We need a small ride-on rice harvester on tracks for hill growers. Their terraces are too small for a normal combine, so most still cut by hand. Our dealers would sell it and repair it in village workshops, so everything has to come apart with ordinary tools and the wearing parts should be sizes they can buy locally. Plan on 400 a year. It has to cost us no more than about 3,500 dollars in parts and labour. We've got the usual farm-machinery works: welding, machining, sheet metal, assembly and paint, with foundries, forges, gear cutters, plastics and rubber moulders, spinners, heat treaters and platers within a day's drive.

It should take 1.0 kg/s of crop. A heavy stand is about 1.4 kg of grain and straw per square metre, and people want to cut at about 2 km/h and do at least 3.5 km/h on the path. Stubble must end up no higher than 200 mm or they can't plough it in. Clean grain goes into a sack on the machine (400 N when full), and the driver counts as 900 N. They want shade. Fuel is diesel.

To get up the farm tracks it can be 3.5 m long ready for work, 2.0 m wide without the sunshade, and 750 kg empty. Give it 150 mm of clearance between the tracks, and keep the average ground pressure under 20 kPa, because the paddies are drained but soft. It must climb a 15 degree path and stay put there when the driver lets go. Guard openings should follow ISO 13857. It lives outdoors in mud, dust and wet straw.

## Design

**What the hill asks for**

At the limits, the laden machine weighs 750 × 9.81 + 900 + 400 = 8,660 N. Climbing 15° with 10% rolling drag takes 8,660 × (0.259 + 0.097) = 3.1 kN. Holding takes 2.2 kN.

**Decisions**

1. **Cut width: 1,200 mm.** At 2 km/h (0.556 m/s), 1.0 kg/s allows 1.0 / (1.4 × 0.556) = 1.28 m. The tracks measure 1,132 over their outsides, and a much narrower cut would leave them running in standing rice.

2. **Tracks 350 wide.** The road wheels span 738. At the limit weight the mean pressure is 8,660 / (2 × 0.35 × 0.738) = 16.8 kPa. A 250 track would give 23 kPa. The cross members lie on top of the roller beams and leave 180 of clearance. Set level with the beams, they would leave 125.

3. **Drum across the machine.** Crop enters at the right and winds to the left. The thresher body is then 510 long and the machine 3.17 m at most, with the header at its lowest and a reel arm pointing forward. A lengthwise drum would make the body about 1,000 long and the machine 3.66 m, which is too long. It would also need a bevel drive, while crosswise shafts take plain V-belts.

4. **Two knives, one high and one low.** A single low knife would send all the straw through a small thresher. The main knife works about 440 above ground and takes the heads. A second knife hangs from the header on a link and cuts the stubble to about 150. Cranks of 20 and rockers of 85:46 give 2 × 20 × 85/46 = 74 of stroke on a 76.2 pitch. At 488 cycles/min and 2.14 km/h the machine advances 37 per stroke, less than the 52 depth of a blade's edge.

5. **Threshing.** An 80:250 belt drive turns the drum at 1,152 rpm, so spike tips at radius 180 run at 21.7 m/s. They pass the rub bars with 17 of clearance.

6. **Cleaning by suction.** Shaking sieves add mass and let grain drift sideways on a slope. Here air rises through grain falling in a column of 254 mm bore and a fan draws off the chaff. A sliding shutter sets the suction.

7. **Sack behind the elevator.** Its frame reaches 932 to the right of centre, for 1.74 m overall. Hung wholly outside the elevator, it would make 2.08 m.

8. **Belts and a spur gearbox.** A hydrostatic drive would be easier to use, but the cost target rules it out. Two forward gears and reverse drive a dog clutch and a brake for each track. Jockey pulleys on the belts serve as clutches.

**Force against need**

| Axis | Needed | Available |
|---|---|---|
| Climbing, first gear | 3.1 kN × 0.149 m = 460 N m at the sprockets, or 6 N m at the engine (94:1, 80% efficient) | 26 N m |
| Drum shaft, with all that it drives | 60 N m (estimate), or 19 N m at the engine | 26 N m, less about 2 for travel on the level |
| Holding at 15° | 2.2 kN | 90 N m × 9.97 / 0.149 m = 6.0 kN |
| Header lift | 135 kg (estimate), all taken at the knife: 1.5 kN m | 15.1 kN × 0.27 m = 4.1 kN m at the top, the worst end |

The ram has a 40 bore and works at 12 MPa. The pump gives 5.4 l/min, so a full lift takes about 2 s. The slope brake is spring-applied. The travel lever releases it as it tightens the belt.

**Materials and making**

- Frame: sawn box tube, S355 where wheels and tray load it, S235 elsewhere. At 400 a year, welded tube needs only a jig.
- Body, header and guards: laser-cut sheet, mostly 1 to 3 mm, folded or rolled and welded. Pressing tools would not pay back.
- Wheels, larger pulleys and gearbox halves: sand-cast iron, with draft and machining stock. One wheel pattern serves road wheels, rollers and idlers.
- Gears: 16MnCr5, hobbed, case-hardened and bore-ground.
- Separator cone, skirt, funnel, spout and baffle: spun, so their profiles have no undercuts.
- Knife sections: hardened C45 with ground bevels, screwed on singly.
- Bought: 9.8 kW air-cooled diesel, tracks, bearings, seals, belts, chains, ram, pump, valve, calipers, rod ends, hose and parasol.

**Lines to the console**

Three rods work the gears and dogs. Bowden cables work clutches, brakes and throttle. Two hoses join pump and valve, two join valve and ram. A 12 V battery feeds the starter. Either the key or the stop button drops the fuel solenoid. Ties for these lines still have to be placed.

**Assembly**

1. Weld and paint the frame, thresher, header and smaller weldments.
2. Build the gearbox on the bench and lift it in with its axles.
3. Fit wheels and sprockets. Slide the idlers back, lay on the tracks and tension them.
4. Hang the second knife, bolt down the thresher, then fit ram and engine.
5. Build the header with its reel and hang it on the feeder shaft's axis, so that its belts keep their length as it lifts.
6. Add elevator, concave, left steering rod, console, drum and fan, then pulleys and belts. The fan and feeder guards go on before the grain auger's belt, which runs outside them.
7. Fit the other two rods, tray, cover, remaining guards, hose and parasol. Fill the oils and run it.

For service, four wing screws free the drum cover. They must become hexagon bolts, so that no one bares turning spikes by hand. The pump comes off with its stand so that the gearbox belt can be changed.

**Check**

- 1.0 kg/s: to be tested. 1.2 m × 0.59 m/s × 1.4 = 1.0 kg/s, and the high cut takes in less straw.
- Speeds: met, 2.1 and 3.9 km/h.
- Stubble: about 150 behind the second knife, and under 200 while the main knife is no higher than 530. Missed on a strip about 90 wide at the left edge, which the second knife doesn't reach, unless passes overlap. That knife must reach 90 further left.
- Size: met, 3.17 × 1.74 m at the worst header height.
- Mass: estimated at 570 kg, to be weighed. An estimate 15% low would still pass.
- Clearance: met, 180 with the header and second knife raised.
- Ground pressure: met on average, 13 kPa at 570 kg plus driver and sack.
- 15° slope: torque and holding force are met. Staying put when the driver lets go is missed: a hook keeps the travel lever in, and the slope brake acts only once the driver frees it. That hook must go; the force to hold the lever in has to be worked out. Belt grip and backward tipping are to be tested, since the driver stands behind the last road wheel. Tipping has to be worked out before anyone drives uphill; that wheel can move back only about 50 before it meets the sprocket, so weights on the front may be needed, within the 750 kg.
- Driver, 900 N: to be tested. At the tray's rear edge, 900 × 630 / 73 = 7.8 kN presses through two cheeks on the rear tube's 2 mm wall. Whether that dents the wall has to be worked out first; if it does, the tube needs doublers there.
- Sack, 400 N: to be tested. Shared evenly by four straps, it bends the side ones to 100 × 151 / 66.7 = 226 MPa, and the separator's 1.2 mm wall takes it all. To take jolts the straps must be 6 thick (100 × 151 / 150 = 101 MPa), with a doubler on the wall.
- ISO 13857: missed. The fan's 20 mm slots stand about 140 from the blades, where 120 is asked, but the header belt and second-knife belt have no guard, and several guards leave gaps of 14 to 35 mm at the wall, close to their pulleys. The straw chute's open mouth also lets an arm reach the drum's spikes. Both belts need guards, the gaps must close to the standard's distances, and the chute must be lengthened or baffled to keep them too.
- Clean grain: to be tested.
- Shade: met only on about the front 300 of the tray, with the sun overhead. The canopy must sit 630 − 300 = 330 further back.
- Diesel: met.
- Repair with ordinary tools: met for belts, flanged bearings and blades. Missed for the bearings in the wheels, spindles and gearbox, which need a press, and a puller where the axle is welded on. For the buyer: would a hand press and a puller at each dealer do?
- Wearing parts sold locally: met for belts (section A), bearings (6005, 6006, 6204) and roller chain (10B-1). Not shown for knife sections, fingers and tines, which are our own patterns and must be matched to local ones.
- Mud, dust and wet straw: to be tested. Wheels and gearbox have lip seals, but exposed bright shafts and blackened pulleys will rust. They need zinc or paint clear of their seats.
- Cost: not costed. Belts, cut sheet and a single ram serve it.

Weak spots, all still open:

- The main knife goes no lower than about 390, so badly laid crop is missed. For the buyer: must it be cut? If so, the header has to drop further.
- In first gear the reel bars move at 2.4 times ground speed, which may shed grain. Its belts must be geared down.
- The right track runs 26 outside the cut and relies on the divider. The cut must reach that much further right.
- Pulling a steering lever on a slope frees that track from the slope brake. Its own brake holds only 100 / 0.149 = 670 N. With the sack 645 and the driver 400 right of centre, the right track bears 0.5 + (400 × 645 + 900 × 400) / (8,660 × 780) = 0.59 of the load. Each brake must give at least 0.59 × 2,200 × 0.149 = 193 N m and bite as the dog lets go.
- Only some hand-touched edges are broken, several of them by hand. Dividers, drum cover and swing arms are still square-edged. These must be broken too.

Open points (the model below has none of these changes yet):

- Holding up release: travel lever, track brakes, tipping, belt guards, cover bolts, straw chute, tray stop, sack straps, edges, rust protection, second knife, cut width, reel speed, local knife parts and tines, canopy, ties for the lines, the buyer's answers on laid crop and on the press and puller, a costing, the weighing and every test named above.

design.py (build123d, millimetres) builds the pieces and their assembly, and ends with product, the parts list, where each made piece names the folder of its shop programs. Its other words: bodies: what moves as one, the first standing still; joins: how the copies of a body hold; joints: a tree, each at 0 in the pose drawn; stops: copies that meet at the end of a range; loops: pins that close a linkage; couples: gears, screws, belts and cables; followers: pushed along until they touch; rolls: how it runs on the floor; springs: their two ends; cables: drawn only; order: each copy with the way it comes from, and how far; show: about six seconds of the product at work; along: threaded on before the wire is fixed; pushed: stays until it is moved on; carries: the load of its use; yearly: how many are made in a year; spec: the ratings, loads, sizes and flows of such a product; drives: what moves each axis; tools: tool points with their payload; tolerances: datums, sizes and fits that matter, by piece. Part 1 of 10:

FILE: design.py
import math
from collections import Counter
from functools import cache

from build123d import *

# x runs rearward, y to the driver's right, z up. A pair of numbers is a point (x, z) of the side view; a third is its corner radius.

LEFT, RIGHT, UP, DOWN, FRONT, REAR = (0, -1, 0), (0, 1, 0), (0, 0, 1), (0, 0, -1), (-1, 0, 0), (1, 0, 0)
CUT, KEEP = Mode.SUBTRACT, Mode.INTERSECT


def polar(r, angle, about=(0, 0)):
    return about[0] + r * math.cos(math.radians(angle)), about[1] + r * math.sin(math.radians(angle))


def heading(a, b):
    return math.degrees(math.atan2(b[1] - a[1], b[0] - a[0]))


def less(a, b):
    return a[0] - b[0], a[1] - b[1]


def between(a, b, share=0.5):
    return a[0] + (b[0] - a[0]) * share, a[1] + (b[1] - a[1]) * share


def meet(a, angle_a, b, angle_b):
    """Where the line through a meets the line through b."""
    return polar(math.dist(a[:2], b[:2]) * math.sin(math.radians(angle_b - heading(a, b))) / math.sin(math.radians(angle_b - angle_a)), angle_a, a)


def tangent(point, centre, r):
    """The heading from a point that keeps a circle on its right (on its left if r is negative)."""
    return heading(point, centre) + math.degrees(math.asin(r / math.dist(point, centre)))


def raised(point, angle, about=(0, 0)):
    """A point of a frame whose nose is lifted by angle, seen from the machine."""
    return polar(math.hypot(*point), heading((0, 0), point) - angle, about)


def round_about(r, count, start=0, about=(0, 0)):
    return [polar(r, start + 360 * k / count, about) for k in range(count)]


def runs(wheels):
    """For wheels (x, y, r) listed anticlockwise, the direction from each centre to where the belt leaves it; r is negative on the belt's back."""
    return [heading(a, b) - math.degrees(math.acos((a[2] - b[2]) / math.dist(a[:2], b[:2]))) for a, b in zip(wheels, wheels[1:] + wheels[:1])]


def spot(at, y=0):
    return at[0], y, at[1]


def aim(origin, z, x=None):
    return Location(Plane(origin=origin, x_dir=x, z_dir=z))


def axle(at, y, way=-1, turn=0):
    """The place of a round piece on a crosswise axis; its z points left (-1) or right (1)."""
    return aim(spot(at, y), (0, way, 0), spot(polar(1, turn)))


# Standard parts
HEXAGON = {5: (8, 3.5, 4.7, 6.2), 6: (10, 4, 5.2, 7), 8: (13, 5.3, 6.8, 9.2), 10: (16, 6.4, 8.4, 11.4), 12: (18, 7.5, 10.8, 14.6), 14: (21, 8.8, 12.8, 17)}  # across flats; head, nut, lock nut heights
CLEAR = {5: 5.5, 6: 6.6, 8: 9, 10: 11, 12: 13.5, 14: 15.5}  # ISO 273 clearance holes
KEYS = {20: (6, 6, 3.5, 44), 25: (8, 7, 4, 50), 30: (8, 7, 4, 56)}  # DIN 6885 by shaft: width, height, depth in the shaft; hub diameter
KEY_L, KEY_AT, GRUB_AT, HUB_END, HUB_NOSE = 28, 8, 18, 26, 12  # along a hub, from the middle of its belt
AXLE_KEY_L, AXLE_KEY_AT = 56, -5  # the keys that carry a track's whole pull
GEAR_KEY_L, CROSS_PIN_L = 140, 32  # the key of the input shaft and of the layshaft; the pins of the forks and of the reel's cranks
FLANGED = {20: (113, 60, 90, 10, 12, 25.5, 33, 28), 30: (148, 80, 117, 14, 13, 31, 40, 40)}  # UCFL204, UCFL206: length, width, bolts apart, bolt, flange, housing, all, ring
BALL_D, BALL_B, BALL_RING = 47, 14, 28.6  # bearing 6204
BALL_SEAT, PIN_HOLE = BALL_D - 0.02, 3.98  # the seats of a 6204, N7, and of a 4 mm dowel
STUD_HOLE = 9.5  # over the flange of an M8 weld stud
EDGE_BREAK = 0.3  # on the cut edges that a hand meets
SHAFT, PRESS = 20, 0.04  # most shafts; the interference of a pressed pin
EXTERNAL_CIRCLIP_T = 1.2  # ring thickness
EXTERNAL_CIRCLIP_LUG = 4  # height of the lugs, across the ring
EXTERNAL_CIRCLIP_B = 2.6  # ring's width opposite the gap
EXTERNAL_CIRCLIP_HOLE = 2  # plier holes
EXTERNAL_CIRCLIP_WIDE = 4  # width of a lug, along the ring
EXTERNAL_CIRCLIP_GROOVE = 19  # groove diameter
EXTERNAL_CIRCLIP_GAP = 3.6  # gap between the lugs, fitted
CLIP_GROOVE, CLIP_END = EXTERNAL_CIRCLIP_GROOVE, 4  # DIN 471 on a 20 shaft
BELT_W, BELT_H, BELT_TOP, GROOVE_DEPTH, GROOVE_PITCH, RIM_W = 13, 8, 3.3, 12, 18, 20  # V-belt section A, ISO 4183
GROOVE_ANGLES, NARROW_UP_TO = (34, 38), 118  # ISO 4183: the groove is narrower up to this pitch diameter, as the bent belt is

# Main axes
DRUM, PIVOT, ENGINE, COUNTER, AXLE = (130, 1090), (-150, 930), (-320, 810), (-6, 620), (515, 262)
GRAIN, ELEVATOR_HEAD, FAN, SWING = (198, 702), (622, 1358), (716, 815), (-390, 340)
HEADER_RAISE, SWING_RAISE = 10, 20
ON_DRUM, ON_AXLE = Pos(*spot(DRUM)), Pos(*spot(AXLE))
ON_HEADER = Pos(*spot(PIVOT)) * Rot(0, HEADER_RAISE, 0)
ON_SWING = Pos(*spot(SWING)) * Rot(0, SWING_RAISE, 0)
AUGER, CROSS, FEED_NOSE, REEL, REEL_STEP = (-706, -200), (-482, -215), (-440, -115), (-1138, 434), (-539, 105)  # from the header's pivot

# Materials and finishes
S235, S355, DC01, C45, SS304 = "mild steel S235", "structural steel S355", "steel DC01", "steel C45", "stainless steel 304"
CRMO, CASE, WEAR, SPRING = "alloy steel 42CrMo4", "case-hardening steel 16MnCr5", "wear steel 450 HB", "spring steel"
IRON, BRONZE, PHENOLIC = "cast iron", "phosphor bronze", "phenolic laminate"
GREEN, WHITE, GREY, DARK = "#74c32a paint", "#e6e7ea paint", "#858d94 paint", "#454c53 paint"
TRAY_GREY, TRACK_GREY, FAN_GREY = "#6c7783 paint", "#3b3f44 paint", "#76828e paint"
BRIGHT, BLACKED, ZINC = "steel", "blackened steel", "zinc steel"
ENGINE_NAME = "air-cooled diesel motor 9.8 kW at 3600 rpm with 12 V starter, generator and stop solenoid"
RAM_NAME = "double-acting hydraulic cylinder, bore 40, stroke 150, 325 between 20 mm eyes"
ROD_END_NAME = "male rod end M8, series E, bore 8, 10 kN, with 22 mm spacer ball for 25 degrees"
KNIFE_END_NAME = "female rod end M12, bore 12, 25 kN, with 26 mm spacer ball for 22 degrees"
STEERING_BRAKE_NAME = "cable-operated disc brake caliper for a 160 x 3 disc, 100 N m, with return spring and adjuster"
SLOPE_BRAKE_NAME = "spring-applied, cable-released disc brake caliper for a 160 x 3 disc, 90 N m, with adjuster"
VALVE_NAME = "hydraulic hand valve 4/3, spring-centred, tandem centre (P to T, A and B shut), 20 l/min, 180 bar"
PLUNGER_NAME = "spring plunger M12 x 22 with 8 mm ball and slot, 30 to 55 N"

# Tracks and wheels
TRACK_Y, TRACK_W, TRACK_T, LINKS = 390, 350, 22, 42
LUG_H, LUG_FOOT, LUG_TIP, SHORT_LUG = 45, 34, 12, 270
HORN_H, HORN_Y, CHANNEL_W, CHANNEL_H = 22, (32, 46), 24, 17  # guide horns and the way of the sprocket's teeth
WHEEL_R, WHEEL_W, WHEEL_RIM, WHEEL_HUB, WHEEL_HUB_L, WHEEL_WEB, SPOKES = 75, 56, 5, 61, 90, 7, 6
ROAD_WHEELS = [(-476 + 246 * k, LUG_H + TRACK_T + WHEEL_R) for k in range(4)]
IDLER, TOP_ROLLER = (-600, 270), (140, 310)
WHEELS = [IDLER, *ROAD_WHEELS, TOP_ROLLER]
SPROCKET_R, SPROCKET_TEETH, SPROCKET_T, SPROCKET_ROOT = 140, 13, 12, 134  # 13 pitches of 72 lie on the track's cords, 9 outside its inner face
TRACK_WAY = [(*IDLER, WHEEL_R), (*ROAD_WHEELS[0], WHEEL_R), (*ROAD_WHEELS[-1], WHEEL_R), (*AXLE, SPROCKET_R), (*TOP_ROLLER, WHEEL_R)]
STUB_D, STUB_L, STUB_NECK = 25, 60, 30
WHEEL_BEARING, WHEEL_BEARING_AT, WHEEL_BORE = (25, 12, 32), 8, 41  # the inner one, a 6005 behind a lip seal: bore, width, inner ring
END_WASHER, END_TAP = (44, 6), 22  # it keeps a sprocket on its axle
WHEEL_PLACES = [axle(at, way * (TRACK_Y - WHEEL_HUB_L / 2), way) for way in (-1, 1) for at in WHEELS]

# Main frame
TUBE, TUBE_WALL = 50, 2
BEAM_W, BEAM_H, BEAM_WALL, BEAM_Y, BEAM_Z, BEAM_X = 40, 60, 3, 305, 150, (-530, 400)
BEAM_TOP, BEAM_SIDE = BEAM_Z + BEAM_H / 2, BEAM_Y + BEAM_W / 2
CROSS_X, RAIL_Y, RAIL_Z, RAIL_X = (-290, 300), 180, 475, (-470, 790)
DECK_Z = RAIL_Z + 1.5 * TUBE
DECK_X, DECK_Y = (-430, -200, -10), 500
REAR_TUBE, REAR_TUBE_Y = (RAIL_X[1] - TUBE / 2, RAIL_Z - TUBE), 570
PLATE_Y, PLATE_T = 305, 8  # plates that carry the axle bearings
SLIDE, SLIDE_X, GUIDE, GUIDE_X = (40, 40, 3), (-630, -420), (45, 45, 2), (-535, -365)  # the idler goes 45 back in its guide, to fit the track
GUIDE_Z, IDLER_POST_X, IDLER_CLAMP_X, TENSION_LUG_T = IDLER[1] + 0.5, -490, -470, 12
FOOT_BOLT_Y, CRUSH_D = (440, 475), 18
ENGINE_BASE, ENGINE_BOLTS = ENGINE[1] - 145, [(ENGINE[0] + x, y) for x in (-75, 85) for y in (-440, -280)]
BED_T, BED_Y = 4, (-475, -245)
RAM_FOOT, RAM_EYE, RAM_Y, RAM_EYE_W, LUG_T = (-35, 578), (-273, -215), 180, 25, 6
STAND_Y, PUMP_Y = -150, -30
PUMP_LUG_HOLE = (13, 20)  # from the middle of its foot
PUMP_STAND_BOLTS = [(DECK_X[2] + way * PUMP_LUG_HOLE[0], DECK_Z + PUMP_LUG_HOLE[1]) for way in (-1, 1)]
SWING_Y = (-67, 11)
STAY_BOLT, STAY_T = (335, 800), 4
FOOT_PLATE = [(432, 535), (630, 535), (755, REAR_TUBE[1] + TUBE / 2)]
FOOT_Y = (RAIL_Y + TUBE / 2 + STAY_T, 570)
LIMIT_PIN, PIN_L = (-475, 608), 20
LIMIT_Y = -DECK_Y + 2 + LUG_T - PIN_L
BATTERY_AT, BATTERY, BATTERY_SHELF = (-158, 318), (130, 196, 170), 3
BATTERY_POSTS, TERMINAL_H = [(35, -72), (35, 72)], 22
STRAP_BOLTS = [(BATTERY_AT[0] + way * (BATTERY[0] / 2 + 28), BATTERY_AT[1]) for way in (-1, 1)]
STRAP_Z = DECK_Z + BATTERY_SHELF

# Operator's tray
TRAY_HINGE, TRAY_FOLD = (800, 495), 50
TRAY_BUSH_D, TRAY_BUSH_L, TRAY_BUSH_FLANGE = 18, 6.3, 3
TRAY_X, TRAY_Y, TRAY_TOP, TRAY_RIM, TRAY_CORNER, TRAY_FLOOR = (18, 630), 525, -5, (30, 50, 1.5), 90, 2  # from the hinge
TOOL_BOX = (295, -90)  # its rear and right walls
TRAY_NOSE, TRAY_DRAIN = 45, 8
ON_TRAY = Pos(*spot(TRAY_HINGE))
TRAY_GRIP = PLATE_T + TRAY_BUSH_L + TRAY_BUSH_FLANGE
TRAY_BOLTS = [axle(TRAY_HINGE, way * (TRAY_Y + 5 + 1 + PLATE_T), way) for way in (-1, 1)]

# Gearbox, from the axle: two forward gears and reverse, then a dog clutch and a final drive for each track
MODULE, FINAL_MODULE, BACKLASH = 2.5, 3, 0.2
PINION, FIRST, SECOND_PINION, SECOND, REVERSE, IDLE, CENTRE, BULL = 17, 43, 25, 35, 27, 39, 67, 43
STEER_AT = polar(FINAL_MODULE * (PINION + BULL) / 2, 40)
IDLE_AT = polar(MODULE * (CENTRE + IDLE) / 2, 85, STEER_AT)
LAY_AT = polar(MODULE * (IDLE + PINION) / 2, 110, IDLE_AT)
INPUT_AT = polar(MODULE * (PINION + FIRST) / 2, 200, LAY_AT)
_a, _b, _c = PINION + FIRST, PINION + REVERSE, SECOND + REVERSE
REVERSE_AT = polar(MODULE * _b / 2, heading(INPUT_AT, LAY_AT) - math.degrees(math.acos((_a**2 + _b**2 - _c**2) / (2 * _a * _b))), INPUT_AT)
CHANGE_W, FIRST_Y, SECOND_Y, SHIFT = 12, 31, -50, 34  # change gears: face, places, travel of the cluster either way; 10 of neutral lie between two gears
WIDE_W, DOG_TEETH, DOG_COLLAR, DOG_TRAVEL, DOG_HUB = 20, (11, 32), (54.5, 58), 7, 42
REVERSE_Y, IDLER_HUB = FIRST_Y + SHIFT - (WIDE_W - CHANGE_W) / 2, 40  # middle and diameter of the reverse idler's hub
JAWS, JAW_ANGLE, JAW_L, POCKET_ANGLE, POCKET_R, POCKET_DEEP = 3, 35, 5, 85, 25, 5.5  # 50 degrees of play let the jaws drop in on the move
DOG_SPRING, DOG_SPRING_Y = (36.2, 2.8), 50  # outside, wire; the floor of its seat in the pinion
STEER_D, SHRINK, LEAD_IN = 30, 0.03, (1.25, 2.5)  # the centre gear is shrunk on the steering shaft; ISO 6194 chamfer of the gearbox's shafts
DOWEL, DOWEL_BOLTS, BORE_LEAD = (12, 9, 12), (0, 3), 0.8  # dowel sleeves round two of the case's bolts
CASE_IN, CASE_FLOOR, CASE_WALL, CASE_OUT, CASE_DRAFT = 75, 77, 6, 97, 1.5
CASE_ROOM = [(0, 0, 71), (*STEER_AT, 90), (90, 340, 30), (-16, 340, 30)]
CASE_BOLTS = [(-85, 41), (-72, 215), (-52, 382), (95, 390), (163, 195), (113, -45)]
CASE_EARS = [(-112, -12), (198, 40)]
AXLE_BEARING, AXLE_SEAL, SEAL_D, SEAL_B = (55, 13, 39), 47, 35, 7  # 6006: outside, width, inner ring
SHIFT_HEAD, STEER_HEAD, FINGER_T, FORK_D, FORK_BUSH, FORK_ARM = 12.6, 9, 8, 12, 18, 60
SHIFT_FINGER, STEER_FINGER = 95, 45
SHIFT_FORK = (INPUT_AT[0], SECOND_Y + SHIFT - CHANGE_W / 2 - 6.5, INPUT_AT[1] + 20.5 + SHIFT_FINGER)
STEER_FORKS = [(STEER_AT[0], way * (DOG_COLLAR[0] - STEER_HEAD / 2), STEER_AT[1] + 26 + STEER_FINGER) for way in (-1, 1)]
SHIFT_BUSH_L, STEER_BUSH_L = 156, 103
FILLER, DRAIN_Y = (40, 40), 52
CENTRE_HOLE, CENTRE_HOLES_AT, BULL_HOLE = 25, 55, 20  # they lighten the large gears


def meshing(teeth, turn, mate, way):
    """The angle of a mate that lies in the direction way from a gear at angle turn."""
    return way + 180 + 180 / mate - (turn - way) * teeth / mate


INPUT_TURN = LAY_TURN = heading(INPUT_AT, LAY_AT)
IDLE_TURN = meshing(PINION, LAY_TURN, IDLE, heading(LAY_AT, IDLE_AT))
STEER_TURN = meshing(IDLE, IDLE_TURN, CENTRE, heading(IDLE_AT, STEER_AT))
AXLE_TURN = meshing(PINION, STEER_TURN, BULL, heading(STEER_AT, (0, 0)))
REVERSE_TURN = meshing(SECOND, LAY_TURN, REVERSE, heading(LAY_AT, REVERSE_AT))
INPUT, LAY = [(AXLE[0] + x, AXLE[1] + z) for x, z in (INPUT_AT, LAY_AT)]

# Shafts: frame, axis, diameter, ends in y, angle of the keys. Hubs on them: shaft, y of the belt, the way that the boss points
SHAFTS = {
    "engine": (Pos(), ENGINE, 25, -606, -470, 0),
    "drum": (Pos(), DRUM, 30, -608, 778, 0),
    "counter": (Pos(), COUNTER, 20, -572, 2, 0),
    "input": (ON_AXLE, INPUT_AT, 20, -137, 88, INPUT_TURN),
    "lay": (ON_AXLE, LAY_AT, 20, -88, 137, LAY_TURN),
    "steer": (ON_AXLE, STEER_AT, STEER_D, -88, 88, STEER_TURN),
    "left axle": (Pos(), AXLE, 30, -416, -11, AXLE_TURN),
    "right axle": (Pos(), AXLE, 30, 11, 416, AXLE_TURN),
    "grain": (Pos(), GRAIN, 20, -501, 778, 0),
    "elevator": (Pos(), ELEVATOR_HEAD, 20, 552, 738, 0),
    "fan": (Pos(), FAN, 20, 442, 581, 0),
    "feeder": (Pos(), PIVOT, 20, 41, 619, 0),
    "feed nose": (ON_HEADER, FEED_NOSE, 20, 110, 490, 0),
    "cross": (ON_HEADER, CROSS, 20, -770, 107, -90),
    "auger": (ON_HEADER, AUGER, 20, -772, 582, 0),
    "reel": (ON_HEADER, REEL, 20, -779, 584, HEADER_RAISE),
    "crank": (Pos(), SWING, 20, -125, 82, -79 - SWING_RAISE),
}
FEEDER_CHAIN_Y = (225, 375)  # two chains hold the slats square
HUBS = {
    "engine": ("engine", -581, -1),
    "drum": ("drum", -581, -1),
    "drum to fan": ("drum", 553, 1),
    "drum to feeder": ("drum", 591, 1),
    "drum to grain": ("drum", 750, 1),
    "counter in": ("counter", -545, -1),
    "counter out": ("counter", -110, 1),
    "input": ("input", -110, -1),
    "brake": ("lay", 125, -1),
    "left brake": ("left axle", -131, -1),
    "right brake": ("right axle", 131, 1),
    "left bull": ("left axle", -49, -1),
    "right bull": ("right axle", 49, 1),
    "left sprocket": ("left axle", -TRACK_Y, -1),
    "right sprocket": ("right axle", TRACK_Y, 1),
    "grain": ("grain", 750, 1),
    "boot": ("grain", 645, 1),
    "elevator": ("elevator", 645, 1),
    "fan": ("fan", 553, 1),
    "impeller": ("fan", 470, -1),
    "feeder": ("feeder", 591, 1),
    "feeder chain": ("feeder", FEEDER_CHAIN_Y[0], 1),
    "feeder to cross": ("feeder", 93, 1),
    "feeder to crank": ("feeder", 69, -1),
    "feed nose": ("feed nose", FEEDER_CHAIN_Y[0], 1),
    "cross in": ("cross", 93, -1),
    "cross out": ("cross", -707, -1),
    "main crank": ("cross", -745, -1),
    "auger in": ("auger", -707, -1),
    "auger out": ("auger", -745, -1),
    "reel": ("reel", -765, 1),
    "left spider": ("reel", -603, -1),
    "right spider": ("reel", 483, 1),
    "crank in": ("crank", 69, -1),
    "second crank": ("crank", -100, -1),
    "right feeder chain": ("feeder", FEEDER_CHAIN_Y[1], 1),
    "right feed nose": ("feed nose", FEEDER_CHAIN_Y[1], 1),
}
AXLE_HUBS = ("left bull", "right bull", "left sprocket", "right sprocket")
GEARBOX_SHAFTS = ("input", "lay", "steer", "left axle", "right axle")
ENGINE_PD, DRUM_PD, SMALL_PD, MIDDLE_PD, DRUM_END_PD, AUGER_PD, LARGE_PD, STEP_PD = 80, 250, 80, 118, 100, 200, 236, (125, 71)  # pitch diameters
TRAVEL_PD, INPUT_PD = 71, 160  # both driving grooves of the travel belts, and the gearbox's pulley: 2.1 and 3.9 km/h forward at 3600 rpm
PULLEY_WEB, BELT_PLAY, CHAIN_PLAY = 7, 8, 6  # play: how far a bearing slides each way in its slots
HOUSING_D, HOUSING_FLANGE, HOUSING_FLANGE_T, HOUSING_BOLTS = 60, 100, 10, 40
CHAIN_SPROCKET, BOOT_SPROCKET = (21, 58), (29, 78)  # 10B-1: teeth, tip radius

# Belt clutches: pivot, angle of the arm, y of its inner face. Lifted, each gives its belt 20 mm of slack
ARM_L, ARM_TAIL, JOCKEY_D, JOCKEY_W, JOCKEY_LIFT = 125, 32, 70, 44, 31
WORK_ARM, TRAVEL_ARM = ((-10, 858), 155, -596), ((425, 475), 164, -129)
PEG_D, PEG_L, PEG_CABLE = 8, 20, 6  # the cable's eye lies this far from the head
CABLE_D, FERRULE_L, ANGLE_T = 5, 34, 3
PULL_SPRING = (16, 2.8, 62)  # between each clutch's cable and its arm: outside, wire, length inside its hooks at 300 N
ENGINE_KEEPERS, STAND_KEEPERS = [polar(52, a) for a in (131, -42)], [polar(47, a) for a in (100, 250)]  # they make a slack belt stand off its driving pulley
WORK_STOP, TRAVEL_STOP = (95, 875), (565, RAIL_Z + TUBE / 2 + PUMP_LUG_HOLE[1])

# Disc brakes: one on the layshaft for slopes, one on each axle for turns
BRAKES = {"slope": "brake", "left": "left brake", "right": "right brake"}
DISC_D, DISC_T, DISC_AT = 160, 3, -3
CALIPER_FACE, CALIPER_BOLTS, CALIPER_CAM, CALIPER_ARM, CALIPER_CABLE = 21, [(-20, 100), (20, 100)], 70, 45, -20
ROD_D, ROD_BALL, ROD_END_L, ROD_START, ROD_TAP = 12, 22, 42, 30, 20  # rods; of their M8 ends: length of the ball's sleeve, from the ball to the shank's end and to the rod; depth of the rod's thread
ENGINE_FACE, MUFFLER, INTAKE, STARTER = -500, (-207, 286), (59, -250), (-170, 80)

# Thresher, from the drum's axis
WALL_Y, WALL_T, SKIN = 497, 3, 1.2  # inner faces of the end walls; their sheet; the sheet between them
BODY_TOP, BODY_FRONT, BODY_REAR = 60, -240, 270
COVER_AT, COVER_R, COVER_LIP = (-5, 18), 235, 40
COVER_SCREWS = [(x, way * 425) for x in (-264, 257) for way in (-1, 1)]
WALL_BEAD = (205, 232, -58, 14)  # radii and ends of the rib round the drum on the left wall; it is welded on
TROUGH, TROUGH_R = less(GRAIN, DRUM), 70
FRONT_KNEE, REAR_KNEE = (BODY_FRONT, -30), (BODY_REAR, -96)
FRONT_SLOPE, REAR_SLOPE = tangent(FRONT_KNEE, TROUGH, -TROUGH_R), tangent(REAR_KNEE, TROUGH, TROUGH_R)
DRUM_R, BAR_R, BAR_D, BAR_WALL, DRUM_L, SPIKE_D, SPIKES, SPIKE_PITCH = 180, 115, 27, 3, 950, 10, 10, 92
RUB_BAR, SLOT_PITCH, SLOT_ANGLE, SLOT_L, SLOT_STEP = 6, 5.5, 3.4, 96, 110  # slots 12 wide between the bars that the spikes rub the ears on
CONCAVE_R, CONCAVE_T, CONCAVE_ARC, PARTITION_Y = DRUM_R + 17 + RUB_BAR, 2, (FRONT_SLOPE + 270, 372), -300
SLOT_ROWS = [218 + SLOT_PITCH * k for k in range(26)]
RUB_BARS, RIB_T = [a - (SLOT_PITCH - SLOT_ANGLE) / 2 for a in SLOT_ROWS[8::4]], 4
RIB_Y = (PARTITION_Y, 43, WALL_Y - RIB_T)
RIB_BOLTS = [polar(217, a) for a in (252, 338)]
VANE_Y, VANE_ANGLE, VANE_R = (-220, -15, 190, 390), 25, 196  # they lead the straw from the feeder to the outlet
FEEDER_Y, FEEDER_T, CHEEK_T = (150, 450), 3, 6
CHEEK_Y = (FEEDER_Y[0] - 15, FEEDER_Y[1] + 9)
PIVOT_TUBE, PIVOT_SECTION = (160, -135), (40, 40, 2)  # from the pivot; it ties both cheeks to the right wall
STAND_HEAD, STAND_LEG = [(-8, -168), (105, -176)], 38  # a bolted stand takes the left cheek's load down to the frame
STAND_FEET = [(x + way * 62, DECK_Z - TUBE / 2) for x, way in zip(DECK_X[1:], (-1, 1))]
STAND_BOLTS = [(PIVOT[0] + x, PIVOT[1] + z) for x, z in STAND_HEAD] + STAND_FEET
HOOD_R, THROAT_R, THROAT_ARC, THROAT_END = 100, 108.5, (-76, -42), 254  # about the pivot, so that the joint stays shut at every height of the header
MOUTH, MOUTH_Y = (80, 216), (FEEDER_Y[0] - FEEDER_T - 1, FEEDER_Y[1] + FEEDER_T + 1)  # down the front slope from the knee
OUTLET = (8, 215)  # the straw's way out, down the rear slope from the knee
CHUTE_R, CHUTE_OUT, CHUTE_W, CHUTE_L = 200, 262, 210, 270
GRAIN_CORE, GRAIN_FLIGHT, GRAIN_PITCH, GRAIN_Y = 60, 124, 100, (-290, 610)
CAP_D, CAP_T, CAP_BOLTS = 122, 8, 50
MAIN_GUARD = [(-608, -295, 70), (-418, -544, 15), (-39, -544, 15), (506, 590, 182)]
MAIN_GUARD_Y, GUARD_ARM, GUARD_T = (-640, -530), (25, 6, 60), 1
MAIN_GUARD_SCREWS = [(1, 0.232), (2, 0.27), (3, 0.64)]  # edge of the outline, and how far along it
RIGHT_GUARD = [(-70, 80, 60), (-70, -516, 120), (236, -516, 100), (75, 80, 60)]
RIGHT_GUARD_Y, RIGHT_GUARD_SCREWS = (735, 790), [(2, 0.25), (2, 0.45)]
SHAFT_HOOD = (632, -60)  # the right guard's top reaches in over the drum's shaft: to this y, down to this z
FEEDER_GUARD = [(-6, 140, 120), (-420, -40, 130), (-420, -300, 130), (-215, -300, 60), (57.5, -165, 12), (163.5, 61.5, 12)]  # round both pulleys on the drum too
FEEDER_GUARD_Y, FEEDER_GUARD_SCREWS = (514, 628), [(0, 0.53), (3, 0.3)]
FAN_LINE, FAN_RUN = heading(DRUM, FAN), math.dist(DRUM, FAN)
FAN_GUARD = [raised(p, -FAN_LINE) for p in [(124, -112), (FAN_RUN + 68, -64), (FAN_RUN + 68, 64), (124, 112)]]  # from the feeder's guard round the fan's pulley
FAN_GUARD_Y, FAN_GUARD_SCREWS = (502, 585), [(0, 0.13, WALL_Y + WALL_T), (2, 0.87, WALL_Y + WALL_T), (0, 0.74, WALL_Y)]  # edge, share, y of the arm's foot
GEARBOX_GUARD, GEARBOX_GUARD_Y = [(600, 430), (600, 585, 60), (352, 622)], (-205, -98)  # a hood over the input pulley, from the machine's zero

# Elevator and separator, from the grain auger's axis and from the separator's rim
ELEVATOR_Y, BOOT_R, HEAD_R = (590, 700), 125, 104
HEAD = less(ELEVATOR_HEAD, GRAIN)
LOWER_RUN, UPPER_RUN = runs([(0, 0, BOOT_R), (*HEAD, HEAD_R)])
SEPARATOR, SEPARATOR_R, SEPARATOR_H, NECK_R = (895, 645, 1225), 128, 273, 62
NECK_Z, HEAD_TOP = (1243 - GRAIN[1], 1262 - GRAIN[1]), (1447 - GRAIN[1], 1476 - GRAIN[1])
NECK_X = SEPARATOR[0] - GRAIN[0] - math.sqrt(SEPARATOR_R**2 - 53**2)
NECK_KNEE = meet(polar(BOOT_R, LOWER_RUN), LOWER_RUN + 90, (0, NECK_Z[1]), 0)
BROW = meet(polar(BOOT_R, UPPER_RUN), UPPER_RUN - 90, (HEAD[0] - HEAD_R, 0), 90)
LID_LINE = [(BROW[0], HEAD_TOP[1]), (NECK_X, HEAD_TOP[0])]
LID_SCREWS = [(BROW[0] + 45, HEAD_TOP[1] - 28), (NECK_X - 70, HEAD_TOP[0] - 18)]
NECK_STRAP, NECK_SCREW, NECK_STRAP_T = [(490, 566), (532, 563), (505, 704), (469, 706)], (518, 585), 3  # it covers the seam between the elevator and the separator's neck
BOOT_STUDS, SPOUT_BOLTS, BRACE_BOLT, BRACE_GAP = round_about(98, 3, 90), [polar(88, a) for a in (90, 200, 320)], (167, 293), 20
ON_GRAIN, ON_SEPARATOR = Pos(*spot(GRAIN)), Pos(*SEPARATOR)
SPOUT_AXIS, SPOUT_TILT, SPOUT_SWING = -29, 12, 27.5
BAG_FRAME, BAG_Z, BAG_STRIP = (165, 285), -163, (4, 25)  # half sizes
BAG_CLAMP_Y, CLAMP_W, CLAMP_STRIP, CLAMP_HINGE, CLAMP_LIFT = (-171, 151), 138, (4, 16), 24, 135
JAW_D, JAW_DROP, SPIKE_Y = 10, 5, (-240, -50, 50, 240)  # a jaw wedges the sack's rim harder the more it pulls; spikes hold its front
FUNNEL_Z, SILL_Z = 27.5, (1289 - GRAIN[1], 1304 - GRAIN[1])  # a funnel leads the grain from the separator's wall into the spout
BAFFLE_Z, REGULATOR_Z = 205, 365

# Fan and hose
FAN_Y, FAN_CENTRE, FAN_R, FAN_SKIN = (381, 491), (14, 23), 168, 2
FAN_FRONT, TONGUE = FAN_CENTRE[0] - FAN_R, -135
DUCT_ROOF, DUCT_FLOOR = [(FAN_FRONT, FAN_CENTRE[1]), (FAN_FRONT, -12, 20), (-264, -45)], [(-235, -137), polar(FAN_R, TONGUE, FAN_CENTRE)]  # the chaff leaves forward, under the thresher
GRILLE_SLOT, GRILLE_SLOTS = 20, 4  # ISO 13857: the blades lie more than 120 behind slots of 20
FAN_SCREW_ANGLES = (-55, 10, 75, 140)
IMPELLER_R, BLADES, BLADE, SHROUD_T = 125, 6, (80, 70), 1.5
INLET_D, INLET_Y, STUB_Y, STUB_TOP, STUB_LEAN = 140, 236, 306, 112, 104
SHUTTER_D, SHUTTER_SLIDE, SHUTTER_PORT = 106, 28, 96  # false air weakens the suction
HOSE_D, HOSE_RIB, HOSE_PITCH, HOSE_CUFF = 2 * NECK_R, 2.4, 18, 32
CONE_H = 152
HOSE_WAY = [(*SEPARATOR[:2], SEPARATOR[2] + SEPARATOR_H + CONE_H), (*SEPARATOR[:2], 1790), (765, 440, 2010), (470, 370, 1455), *[spot(polar(r, STUB_LEAN, FAN), STUB_Y) for r in (370, STUB_TOP)]]  # control points
HOSE_ENDS = [aim(HOSE_WAY[0], DOWN, LEFT), aim(HOSE_WAY[-1], spot(polar(-1, STUB_LEAN)), LEFT)]

# Header, from its pivot, with the cutter bar level
CUT_WIDTH, HEADER_MID, HEADER_T = 1200, -60, 2
HEADER_Y = (HEADER_MID - CUT_WIDTH / 2, HEADER_MID + CUT_WIDTH / 2)
HEADER_LIFT, HEADER_WORK = (-25, 2), -22
TOP_BEAM, TOP_SECTION, LOW_TUBE, LOW_SECTION = (-539, 90), (40, 80, 2), (-505, -302), (40, 40, 2)
RAIL_TOP, RAIL_FRONT, RAIL_WALL, WALL_FRONT = TOP_BEAM[1] + TOP_SECTION[1] / 2, -1040, 1.5, -1070
PAN_R = 157
AUGER_CORE, AUGER_WALL, AUGER_FLIGHT, AUGER_PITCH = 160, 1.2, 280, 260
AUGER_STUDS = [polar(159, a, AUGER) for a in (20, 100, 180)]
KNIFE_AT = (-1100, HEADER_MID, -268)
FEEDER_FLOOR = [polar(PAN_R, -15, AUGER), (55, -91)]
ROOF_FRONT, HOOD_END = (AUGER[0] + PAN_R, 0), 27
ROOF_SLOPE = tangent(ROOF_FRONT, (0, 0), HOOD_R)
FEEDER_ROOF = [polar(12, HOOD_END - 90, polar(HOOD_R, HOOD_END)), (*meet(polar(HOOD_R, HOOD_END), HOOD_END - 90, ROOF_FRONT, ROOF_SLOPE), HOOD_R), polar(0.4, ROOF_SLOPE, ROOF_FRONT)]  # it curls down round the pivot
CROSS_STAND_Y, FLOOR_RIB_AT, FLOOR_RIB_H = (-440, 60), (-110, 80), 30
WALL_STAND_Y = (HEADER_Y[0], HEADER_Y[0] + LUG_T)  # two more stands back the left wall and take the knife's thrust to the low tube
HANGER_TOP, HANGER_FOOT, LIMIT_EYE = (-520, -345), (-323, -68), (-450, -170)
DIVIDER = [(-1452, -175), (-1250, -240), (RAIL_FRONT, -240), (RAIL_FRONT - 4, 117)]  # tip, heel, root, top
DIVIDER_ROD, DIVIDER_ROD_D = [(-1250, -88), (-1208, -119, 15), (-1080, -121)], 6  # it stiffens the plate and holds the crop off it
HEADER_GUARD = [(-1142, -298, 13), (-685, -336, 60), (-486, -318, 30), (-408, -276, 13), (-417, -163, 13), (-525, -73, 13), (-1146, -120, 13)]
HEADER_GUARD_Y, HEADER_GUARD_SCREWS = (-810, -680), [(4, 0.5), (5, 0.52), (5, 0.82)]
REEL_GUARD = [(-1238, 308, 13), (-488, 22, 13), (-444, 97, 13), (-456, 160, 13), (-886, 487, 13), (-1152, 573, 40), (-1252, 516, 40), (-1282, 415, 40)]
REEL_GUARD_Y, REEL_GUARD_SCREWS = (-795, -720), [(0, 0.52), (3, 0.86), (3, 0.22)]

# Reel
REEL_R, SPIDER_T, SPIDER_LIP, ECCENTRIC, ECCENTRIC_D = 357, 2, 14, 55, 170
ARM_SECTION, ARM_LINE = (30, 30, 2), [(-548, 146), (-799, 402, 120), (-1070, 458)]
STAY_HEAD = 71  # where the stay is bolted to a lug on the bend of the arm
ARM_Y = (HEADER_Y[0] - HEADER_T - 20, HEADER_Y[1] + HEADER_T + 20)
REEL_PLATE_Y = (HEADER_Y[0] - HEADER_T - 5, HEADER_Y[1] + HEADER_T)
BAR_Y, TINE_BAR_D, TINES, TINE_PITCH, TINE_D = (-636, 503), 20, 12, 88, 5
TINE_LINE, TINE_THREAD = [(0, 18), (0, -24, 15), (-13, -52, 15), (-9, -225)], 30  # spring wire, screwed through its bar and locked by a nut
BAR_COLLAR, BUSH_FLANGE = (32, 14), 4  # DIN 705; one outside each spider keeps a bar, and so the eccentric spider, in place
RING_Y, CRANK_HOLE = -646, 12.3
REEL_CENTRE = raised(REEL, HEADER_RAISE, PIVOT)
BAR_AXES = round_about(REEL_R, 4, 45, REEL_CENTRE)
RING_CENTRE = (REEL_CENTRE[0], REEL_CENTRE[1] - ECCENTRIC)

# Both knives, from the middle of the knife back on the cutter bar
KNIFE_PITCH, SECTIONS, SECTION_T, KNIFE_T = 76.2, 15, 2.5, 6  # at each end of the stroke the sections stand over the fingers
SECTION_Y = [KNIFE_PITCH * (k - (SECTIONS - 1) / 2) for k in range(SECTIONS)]
SECTION_SCREW = 25
CLIP_Y, SHIM_T, CLIP_T, WASHER_T = (-500, -260, 20, 260, 500), 3, 5, 0.7
CRANK_R, ROCKER_AT, ROCKER_LONG, ROCKER_SHORT, ROCKER_Z = 20, 118, 85, 46, 14
ROCKER_HUB_D, ROCKER_HUB_L, ROCKER_PIN, ROCKER_T = 36, 20, 12, 10
CRANK_D, CRANK_BACK, CRANK_FACE, CRANK_TAP = 64, -6, 24, 18  # the crank's disc, along its hub; depth of its thread
KNIFE_BALL, KNIFE_END_L, KNIFE_ROD_START, KNIFE_ROD_THREAD = 26, 50, 32, 35  # M12 rod ends: length of the ball's sleeve, from the ball to the shank's end and to the rod; the rod's threads
KNIFE_BLOCK, BLOCK_SLOT = (18, 22, ROCKER_Z - 0.3), (23, 52)  # a bronze block on the rocker's pin slides in the knife's head
MAIN_BEAM, KNIFE_BEAM_X = (40, 20, 2), 30
SECOND_KNIFE_AT, SWING_ARM_Y, SWING_ARM_T = (-484, 0, -102), (-75.5, 17.5), 8
SWING_FLANGE_Y = SWING_ARM_Y[1] + SWING_ARM_T + HOUSING_FLANGE_T
KNIVES = [ON_HEADER * Pos(*KNIFE_AT), ON_SWING * Pos(*SECOND_KNIFE_AT)]
ROCKER_Y = [HUBS[crank][1] - CRANK_FACE - KNIFE_BALL / 2 + ROCKER_SHORT - y for crank, y in (("main crank", HEADER_MID), ("second crank", 0))]
RAM_STROKE, RAM_CLOSED = 150, 325
RAM_HEAD = raised(RAM_EYE, HEADER_RAISE, PIVOT)
RAM_LENGTH = math.dist(RAM_HEAD, RAM_FOOT)

# Tensioners on the slack runs: frame, pivot, angle of the arm, y of the wall, the way out from it, post
TENSIONER_L, TENSIONER_D, TENSIONER_W, SHORT_POST, LONG_POST = 75, 50, 30, 26, 62
TENSIONERS = {
    "Feeder belt": (Pos(), (-70, 1075), -18, WALL_Y + WALL_T, 1, LONG_POST),
    "Second knife belt": (Pos(), (-375, RAIL_Z), 59, RAIL_Y - TUBE / 2, -1, LONG_POST),
    "Step belt": (ON_HEADER, (-560, 12), 261, HEADER_Y[0] - HEADER_T, -1, LONG_POST),
    "Grain auger belt": (Pos(), (160, 832), 102, ELEVATOR_Y[1], 1, SHORT_POST),
    "Header belt": (ON_HEADER, (-290, -95), 222, FEEDER_Y[0] - FEEDER_T, -1, SHORT_POST),
    "Header auger belt": (ON_HEADER, (-505, -130), 198, HEADER_Y[0] - HEADER_T, -1, SHORT_POST),
}

# Console, from its front edge at the machine's middle
CONSOLE_TOP, CONSOLE_Y, CONSOLE_T = 1148, (-285, 236), 2
ON_CONSOLE = Pos(DRUM[0] + BODY_REAR, 0, CONSOLE_TOP)
CONSOLE_SIDE = [(0, 0), (0, -160), (136, -271, 10), (226, -255, 6), (263, 0, 4)]
CONSOLE_BOLT_Y, CONSOLE_BOLT_Z = (-250, -120, 90, 210), -42
CONSOLE_LIP, SIDE_HOLE_AT, SIDE_HOLE = 25, (112, -208), 16
BACK_SCREW_IN, BACK_SCREW_DOWN = 48 + CONSOLE_T, (68, 180)  # the rear wall's screws, from the sides and from the top
LEVER_AT, LEVER_TAIL, LEVER_T, STEM_D, STEM_START = (150, -58), 40, 8, 14, 18
LEVER_GAP, BRACKET_T, BRACKET_LEG, BRAKE_TAIL, GEAR_TAIL, CLUTCH_TAIL = 2, 4, 98, 70, 49, 58
DETENT_R, DETENT_HOLE, DETENTS = 55, 6, (-23.5, -12, 0, 13.5, 28.5)  # a hole for each gear and each neutral
PLUNGER_D, PLUNGER_L, PLUNGER_BALL, PLUNGER_STROKE = 12, 22, 8, 2.5  # ball plunger M12, 30 to 55 N
LATCH_ARM, LATCH_Z, LATCH_T, LATCH_OPEN, LATCH_KNOB = 36, HEXAGON[8][2], 4, 14, (58, 13)  # a hook holds each clutch lever in; the thumb frees it
LATCH_SPRING, LATCH_SPRING_AT = (9, 1, 20), (-15, -6)  # outside, wire, fitted length; its seat on the hook's tail
FOOT_HOLES, FOOT_BOLT_UP, CABLE_FOOT_X = (-9, 9), 22, 60  # the angle under a lever that holds its cables' sheaths, and its place
# Levers: y, lean, the tail's side, length of the stem, range
LEVERS = {
    "gear": (-205, -3, 1, 275, (DETENTS[0], DETENTS[-1])),
    "left steering": (0, 6, 1, 125, (0, 13)),
    "right steering": (74, 6, -1, 125, (0, 13)),
    "work": (132, -6, 1, 125, (0, 25)),
    "travel": (192, -3, 1, 275, (0, 25)),
}
STEERING, CLUTCHES = ("left steering", "right steering"), ("work", "travel")
HAND_RAIL_X, HAND_RAIL_H, HAND_RAIL_D, HAND_RAIL_BOLTS = 244, 88, 20, (-40, -85)
HAND_RAIL_LEAN = heading(*CONSOLE_SIDE[3:])  # it follows the console's rear wall
VALVE_AT, KEY_SWITCH_AT, STOP_AT, THROTTLE_AT = (55, 150), (40, -75), (35, 35), (205, 162)
THROTTLE_AXIS, THROTTLE_END, THROTTLE_SWING = (0, 22), (42, 34), 45
POLE_FOOT, POLE_LEAN, POLE_D, POLE_L, SOCKET_L = (428, 253, 1010), (-0.07, 0.015, 1), 26, 1660, 130
CANOPY, VALANCE, RIB_TURN = [(870, 0), (720, 140), (500, 270), (260, 345), (20, 372)], 50, 17


# ---- Sketches and features that many pieces share


def edges_through(points, closed=False):
    """Lines through the points, with an arc at each point that has a radius."""
    flat, corners = [Vector(*p[:2]) for p in points], []
    for k, p in enumerate(points):
        if len(p) < 3 or not closed and k in (0, len(points) - 1):
            corners.append([flat[k]])
            continue
        a, b = (flat[k - 1] - flat[k]).normalized(), (flat[(k + 1) % len(flat)] - flat[k]).normalized()
        half = math.acos(a.dot(b)) / 2
        run = p[2] / math.tan(half)
        corners.append([flat[k] + a * run, flat[k] + (a + b).normalized() * (p[2] / math.sin(half) - p[2]), flat[k] + b * run])
    edges = []
    for this, following in zip(corners, corners[1:] + [corners[0] if closed else None]):
        edges += [Edge.make_three_point_arc(*this)] if len(this) == 3 else []
        edges += [Edge.make_line(this[-1], following[0])] if following and (following[0] - this[-1]).length > 1e-6 else []
    return edges


def face_of(edges):
    face = Face(Wire(edges))
    return face if face.normal_at().Z > 0 else -face


def poly(*points):
    return face_of(edges_through(points, True))


def rect(x0, x1, y0, y1, r=0):
    return poly(*[(x, y, r) if r else (x, y) for x, y in ((x0, y0), (x1, y0), (x1, y1), (x0, y1))])


def disc(d, at=(0, 0)):
    return Pos(*at) * Face(Wire.make_circle(d / 2))


def discs(d, spots):
    return [disc(d, at) for at in spots]


def loop(wheels, out=0):
    """The line round the wheels, out from their rims."""
    ways, edges = runs(wheels), []
    for k, (wheel, following) in enumerate(zip(wheels, wheels[1:] + wheels[:1])):
        sweep_angle = (ways[k] - ways[k - 1]) % 360 - (360 if wheel[2] < 0 else 0)
        edges.append(Edge.make_three_point_arc(*[polar(wheel[2] + out, ways[k - 1] + sweep_angle * s, wheel) for s in (0, 0.5, 1)]))
        edges.append(Edge.make_line(polar(wheel[2] + out, ways[k], wheel), polar(following[2] + out, ways[k], following)))
    return edges


def hull(*wheels, out=0):
    return face_of(loop(list(wheels), out))


def slot(a, b, width):
    return hull((*a, width / 2), (*b, width / 2))


def take_up(d, at, turn, play):
    """A hole that is drawn out by play each way, to tighten a belt or a chain."""
    return slot(polar(-play, turn, at), polar(play, turn, at), d) if play else disc(d, at)


def sector(r0, r1, a0, a1, about=(0, 0)):
    inner, outer = ([polar(r, a, about) for a in (a0, (a0 + a1) / 2, a1)] for r in (r0, r1))
    return face_of([Edge.make_three_point_arc(*outer), Edge.make_line(outer[2], inner[2]), Edge.make_three_point_arc(*inner[::-1]), Edge.make_line(inner[0], outer[0])])


def strip(points, t):
    """The section of a folded sheet that lies to the left of the points; a corner without a radius has t inside."""
    ways = [heading(a, b) for a, b in zip(points, points[1:])]
    near, far = [points[0][:2]], [polar(t, ways[0] + 90, points[0])]
    for p, before, after in zip(points[1:], ways, ways[1:]):
        turn = (after - before + 180) % 360 - 180
        r = p[2] if len(p) > 2 else 2 * t if turn > 0 else t
        near.append((*p[:2], r))
        far.append((*polar(t / math.cos(math.radians(turn / 2)), before + turn / 2 + 90, p), r - math.copysign(t, turn)))
    near, far = near + [points[-1][:2]], far + [polar(t, ways[-1] + 90, points[-1])]
    return face_of([*edges_through(near), Edge.make_line(near[-1], far[-1]), *edges_through(far[::-1]), Edge.make_line(far[0], near[0])])


def layer(plane, sketch, start, end, mode=Mode.ADD):
    """Extrudes a sketch, or a list of them, from start to end along the plane's normal."""
    faces = [plane.offset(start) * face for one in (sketch if isinstance(sketch, list) else [sketch]) for face in one.faces()]
    extrude(faces, amount=end - start, dir=plane.z_dir, mode=mode)


def across(sketch, y0, y1, mode=Mode.ADD):
    layer(Plane.XZ, sketch, -y1, -y0, mode)


def upward(sketch, z0, z1, mode=Mode.ADD):
    layer(Plane.XY, sketch, z0, z1, mode)


def along(sketch, x0, x1, mode=Mode.ADD):
    layer(Plane.YZ, sketch, x0, x1, mode)


def turned(*profile, mode=Mode.ADD):
    """Revolves a profile of (radius, z) about z."""
    revolve(Plane.XZ * poly(*profile), Axis.Z, mode=mode)


def drill(places, d, depth, over=0):
    """A hole down the z of each place."""
    for place in places:
        layer(Plane(place), disc(d), -depth, over, CUT)


def fold(plane, a, b, angle, t):
    """Bends a sheet (0 to t above the plane, lying right of a to b) up or down by angle. Gives the plane of the flange: x along the bend, y outward."""
    edge = Plane(plane.from_local_coords(a), plane.from_local_coords(b) - plane.from_local_coords(a), plane.z_dir)
    hinge = 2 * t if angle > 0 else -t
    section = sector(t, 2 * t, -90, angle - 90, (0, hinge)) if angle > 0 else sector(t, 2 * t, 90 + angle, 90, (0, hinge))
    layer(Plane(edge.origin, edge.y_dir, edge.x_dir), section, 0, math.dist(a, b))
    return Plane(edge.location * Pos(0, 0, hinge) * Rot(angle, 0, 0) * Pos(0, 0, -hinge))


def deburr(plate):
    """Breaks the outline of a flat plate on both faces."""
    chamfer([edge for face in plate.faces().sort_by(SortBy.AREA)[-2:] for edge in face.outer_wire().edges()], EDGE_BREAK)


def deburr_folded(sheet, t):
    """Breaks the outline of a folded sheet on both faces: its skins are the faces that have no edge across the thickness."""
    skins = [face for face in sheet.faces() if all(abs(edge.length - t) > 0.01 for edge in face.edges())]
    rims = Counter(edge for face in skins for edge in face.outer_wire().edges())
    chamfer([edge for edge, count in rims.items() if count == 1], EDGE_BREAK)


def box_section(w, h, wall):
    return rect(-w / 2, w / 2, -h / 2, h / 2, 2 * wall) - rect(wall - w / 2, w / 2 - wall, wall - h / 2, h / 2 - wall, wall)


def ring(outside, bore, at=(0, 0)):
    return disc(outside, at) - disc(bore, at)


def hexagon(flats):
    return poly(*round_about(flats / math.sqrt(3), 6))


def keyway(bore, z0, z1, grub=True):
    """A hub's DIN 6885 keyway along +x, and the tapped hole of its M6 set screw."""
    width, height, depth, hub = KEYS[bore]
    upward(rect(0, bore / 2 + height - depth + 0.3, -width / 2, width / 2), z0, z1, CUT)
    if grub:
        along(disc(6, (0, GRUB_AT)), 0, hub / 2 + 1, CUT)


def key_seat(bore, z, length=KEY_L):
    width, _, depth, _ = KEYS[bore]
    along(slot((0, z - (length - width) / 2), (0, z + (length - width) / 2), width), bore / 2 - depth, bore, CUT)


def clip_end(z):
    """The end of a 20 mm pin beyond z: the groove of a DIN 471 circlip and a lead-in."""
    r = SHAFT / 2
    return (r, z), (CLIP_GROOVE / 2, z), (CLIP_GROOVE / 2, z + 1.3), (r, z + 1.3), (r, z + CLIP_END - 0.6), (r - 0.6, z + CLIP_END), (0, z + CLIP_END)

def tapped_hole(d, thread):
    """The profile (radius, depth) of a blind tapped hole."""
    core = 0.425 * d
    return (0, 0), (d / 2, 0), (d / 2, thread), (core, thread), (core, thread + 7), (0, thread + 7 + 0.6 * core)


def bearing_holes(bore, at=(0, 0), turn=0, play=0):
    """The wall holes of an oval flanged bearing unit."""
    _, _, apart, bolt, *_ = FLANGED[bore]
    return [disc(bore + 16, at), *[take_up(CLEAR[bolt], hole, turn, play) for hole in round_about(apart / 2, 2, turn, at)]]


# ---- Standard parts


@cache
def hex_bolt(d, length):
    with BuildPart() as bolt:
        upward(hexagon(HEXAGON[d][0]), 0, HEXAGON[d][1])
        upward(disc(d), -length, 0)
    return bolt.part


@cache
def hex_nut(d, locking=True):
    flats, _, plain, tall = HEXAGON[d]
    with BuildPart() as nut:
        upward(hexagon(flats), 0, plain)
        if locking:
            turned((0, plain), (0.47 * flats, plain), (0.4 * flats, tall), (0, tall))
        upward(disc(d), 0, tall, CUT)
    return nut.part


def nut_under(place, grip, d):
    return place * Pos(0, 0, -grip) * Rot(180, 0, 0) * hex_nut(d)


@cache
def button_screw(d, length):
    with BuildPart() as screw:
        turned((0, -length), (d / 2, -length), (d / 2, 0), (0.875 * d, 0), (0.875 * d, 0.12 * d), (0.65 * d, 0.4 * d), (0.36 * d, 0.55 * d), (0, 0.55 * d))
        upward(hexagon(0.6 * d), 0.2 * d, d, CUT)
    return screw.part
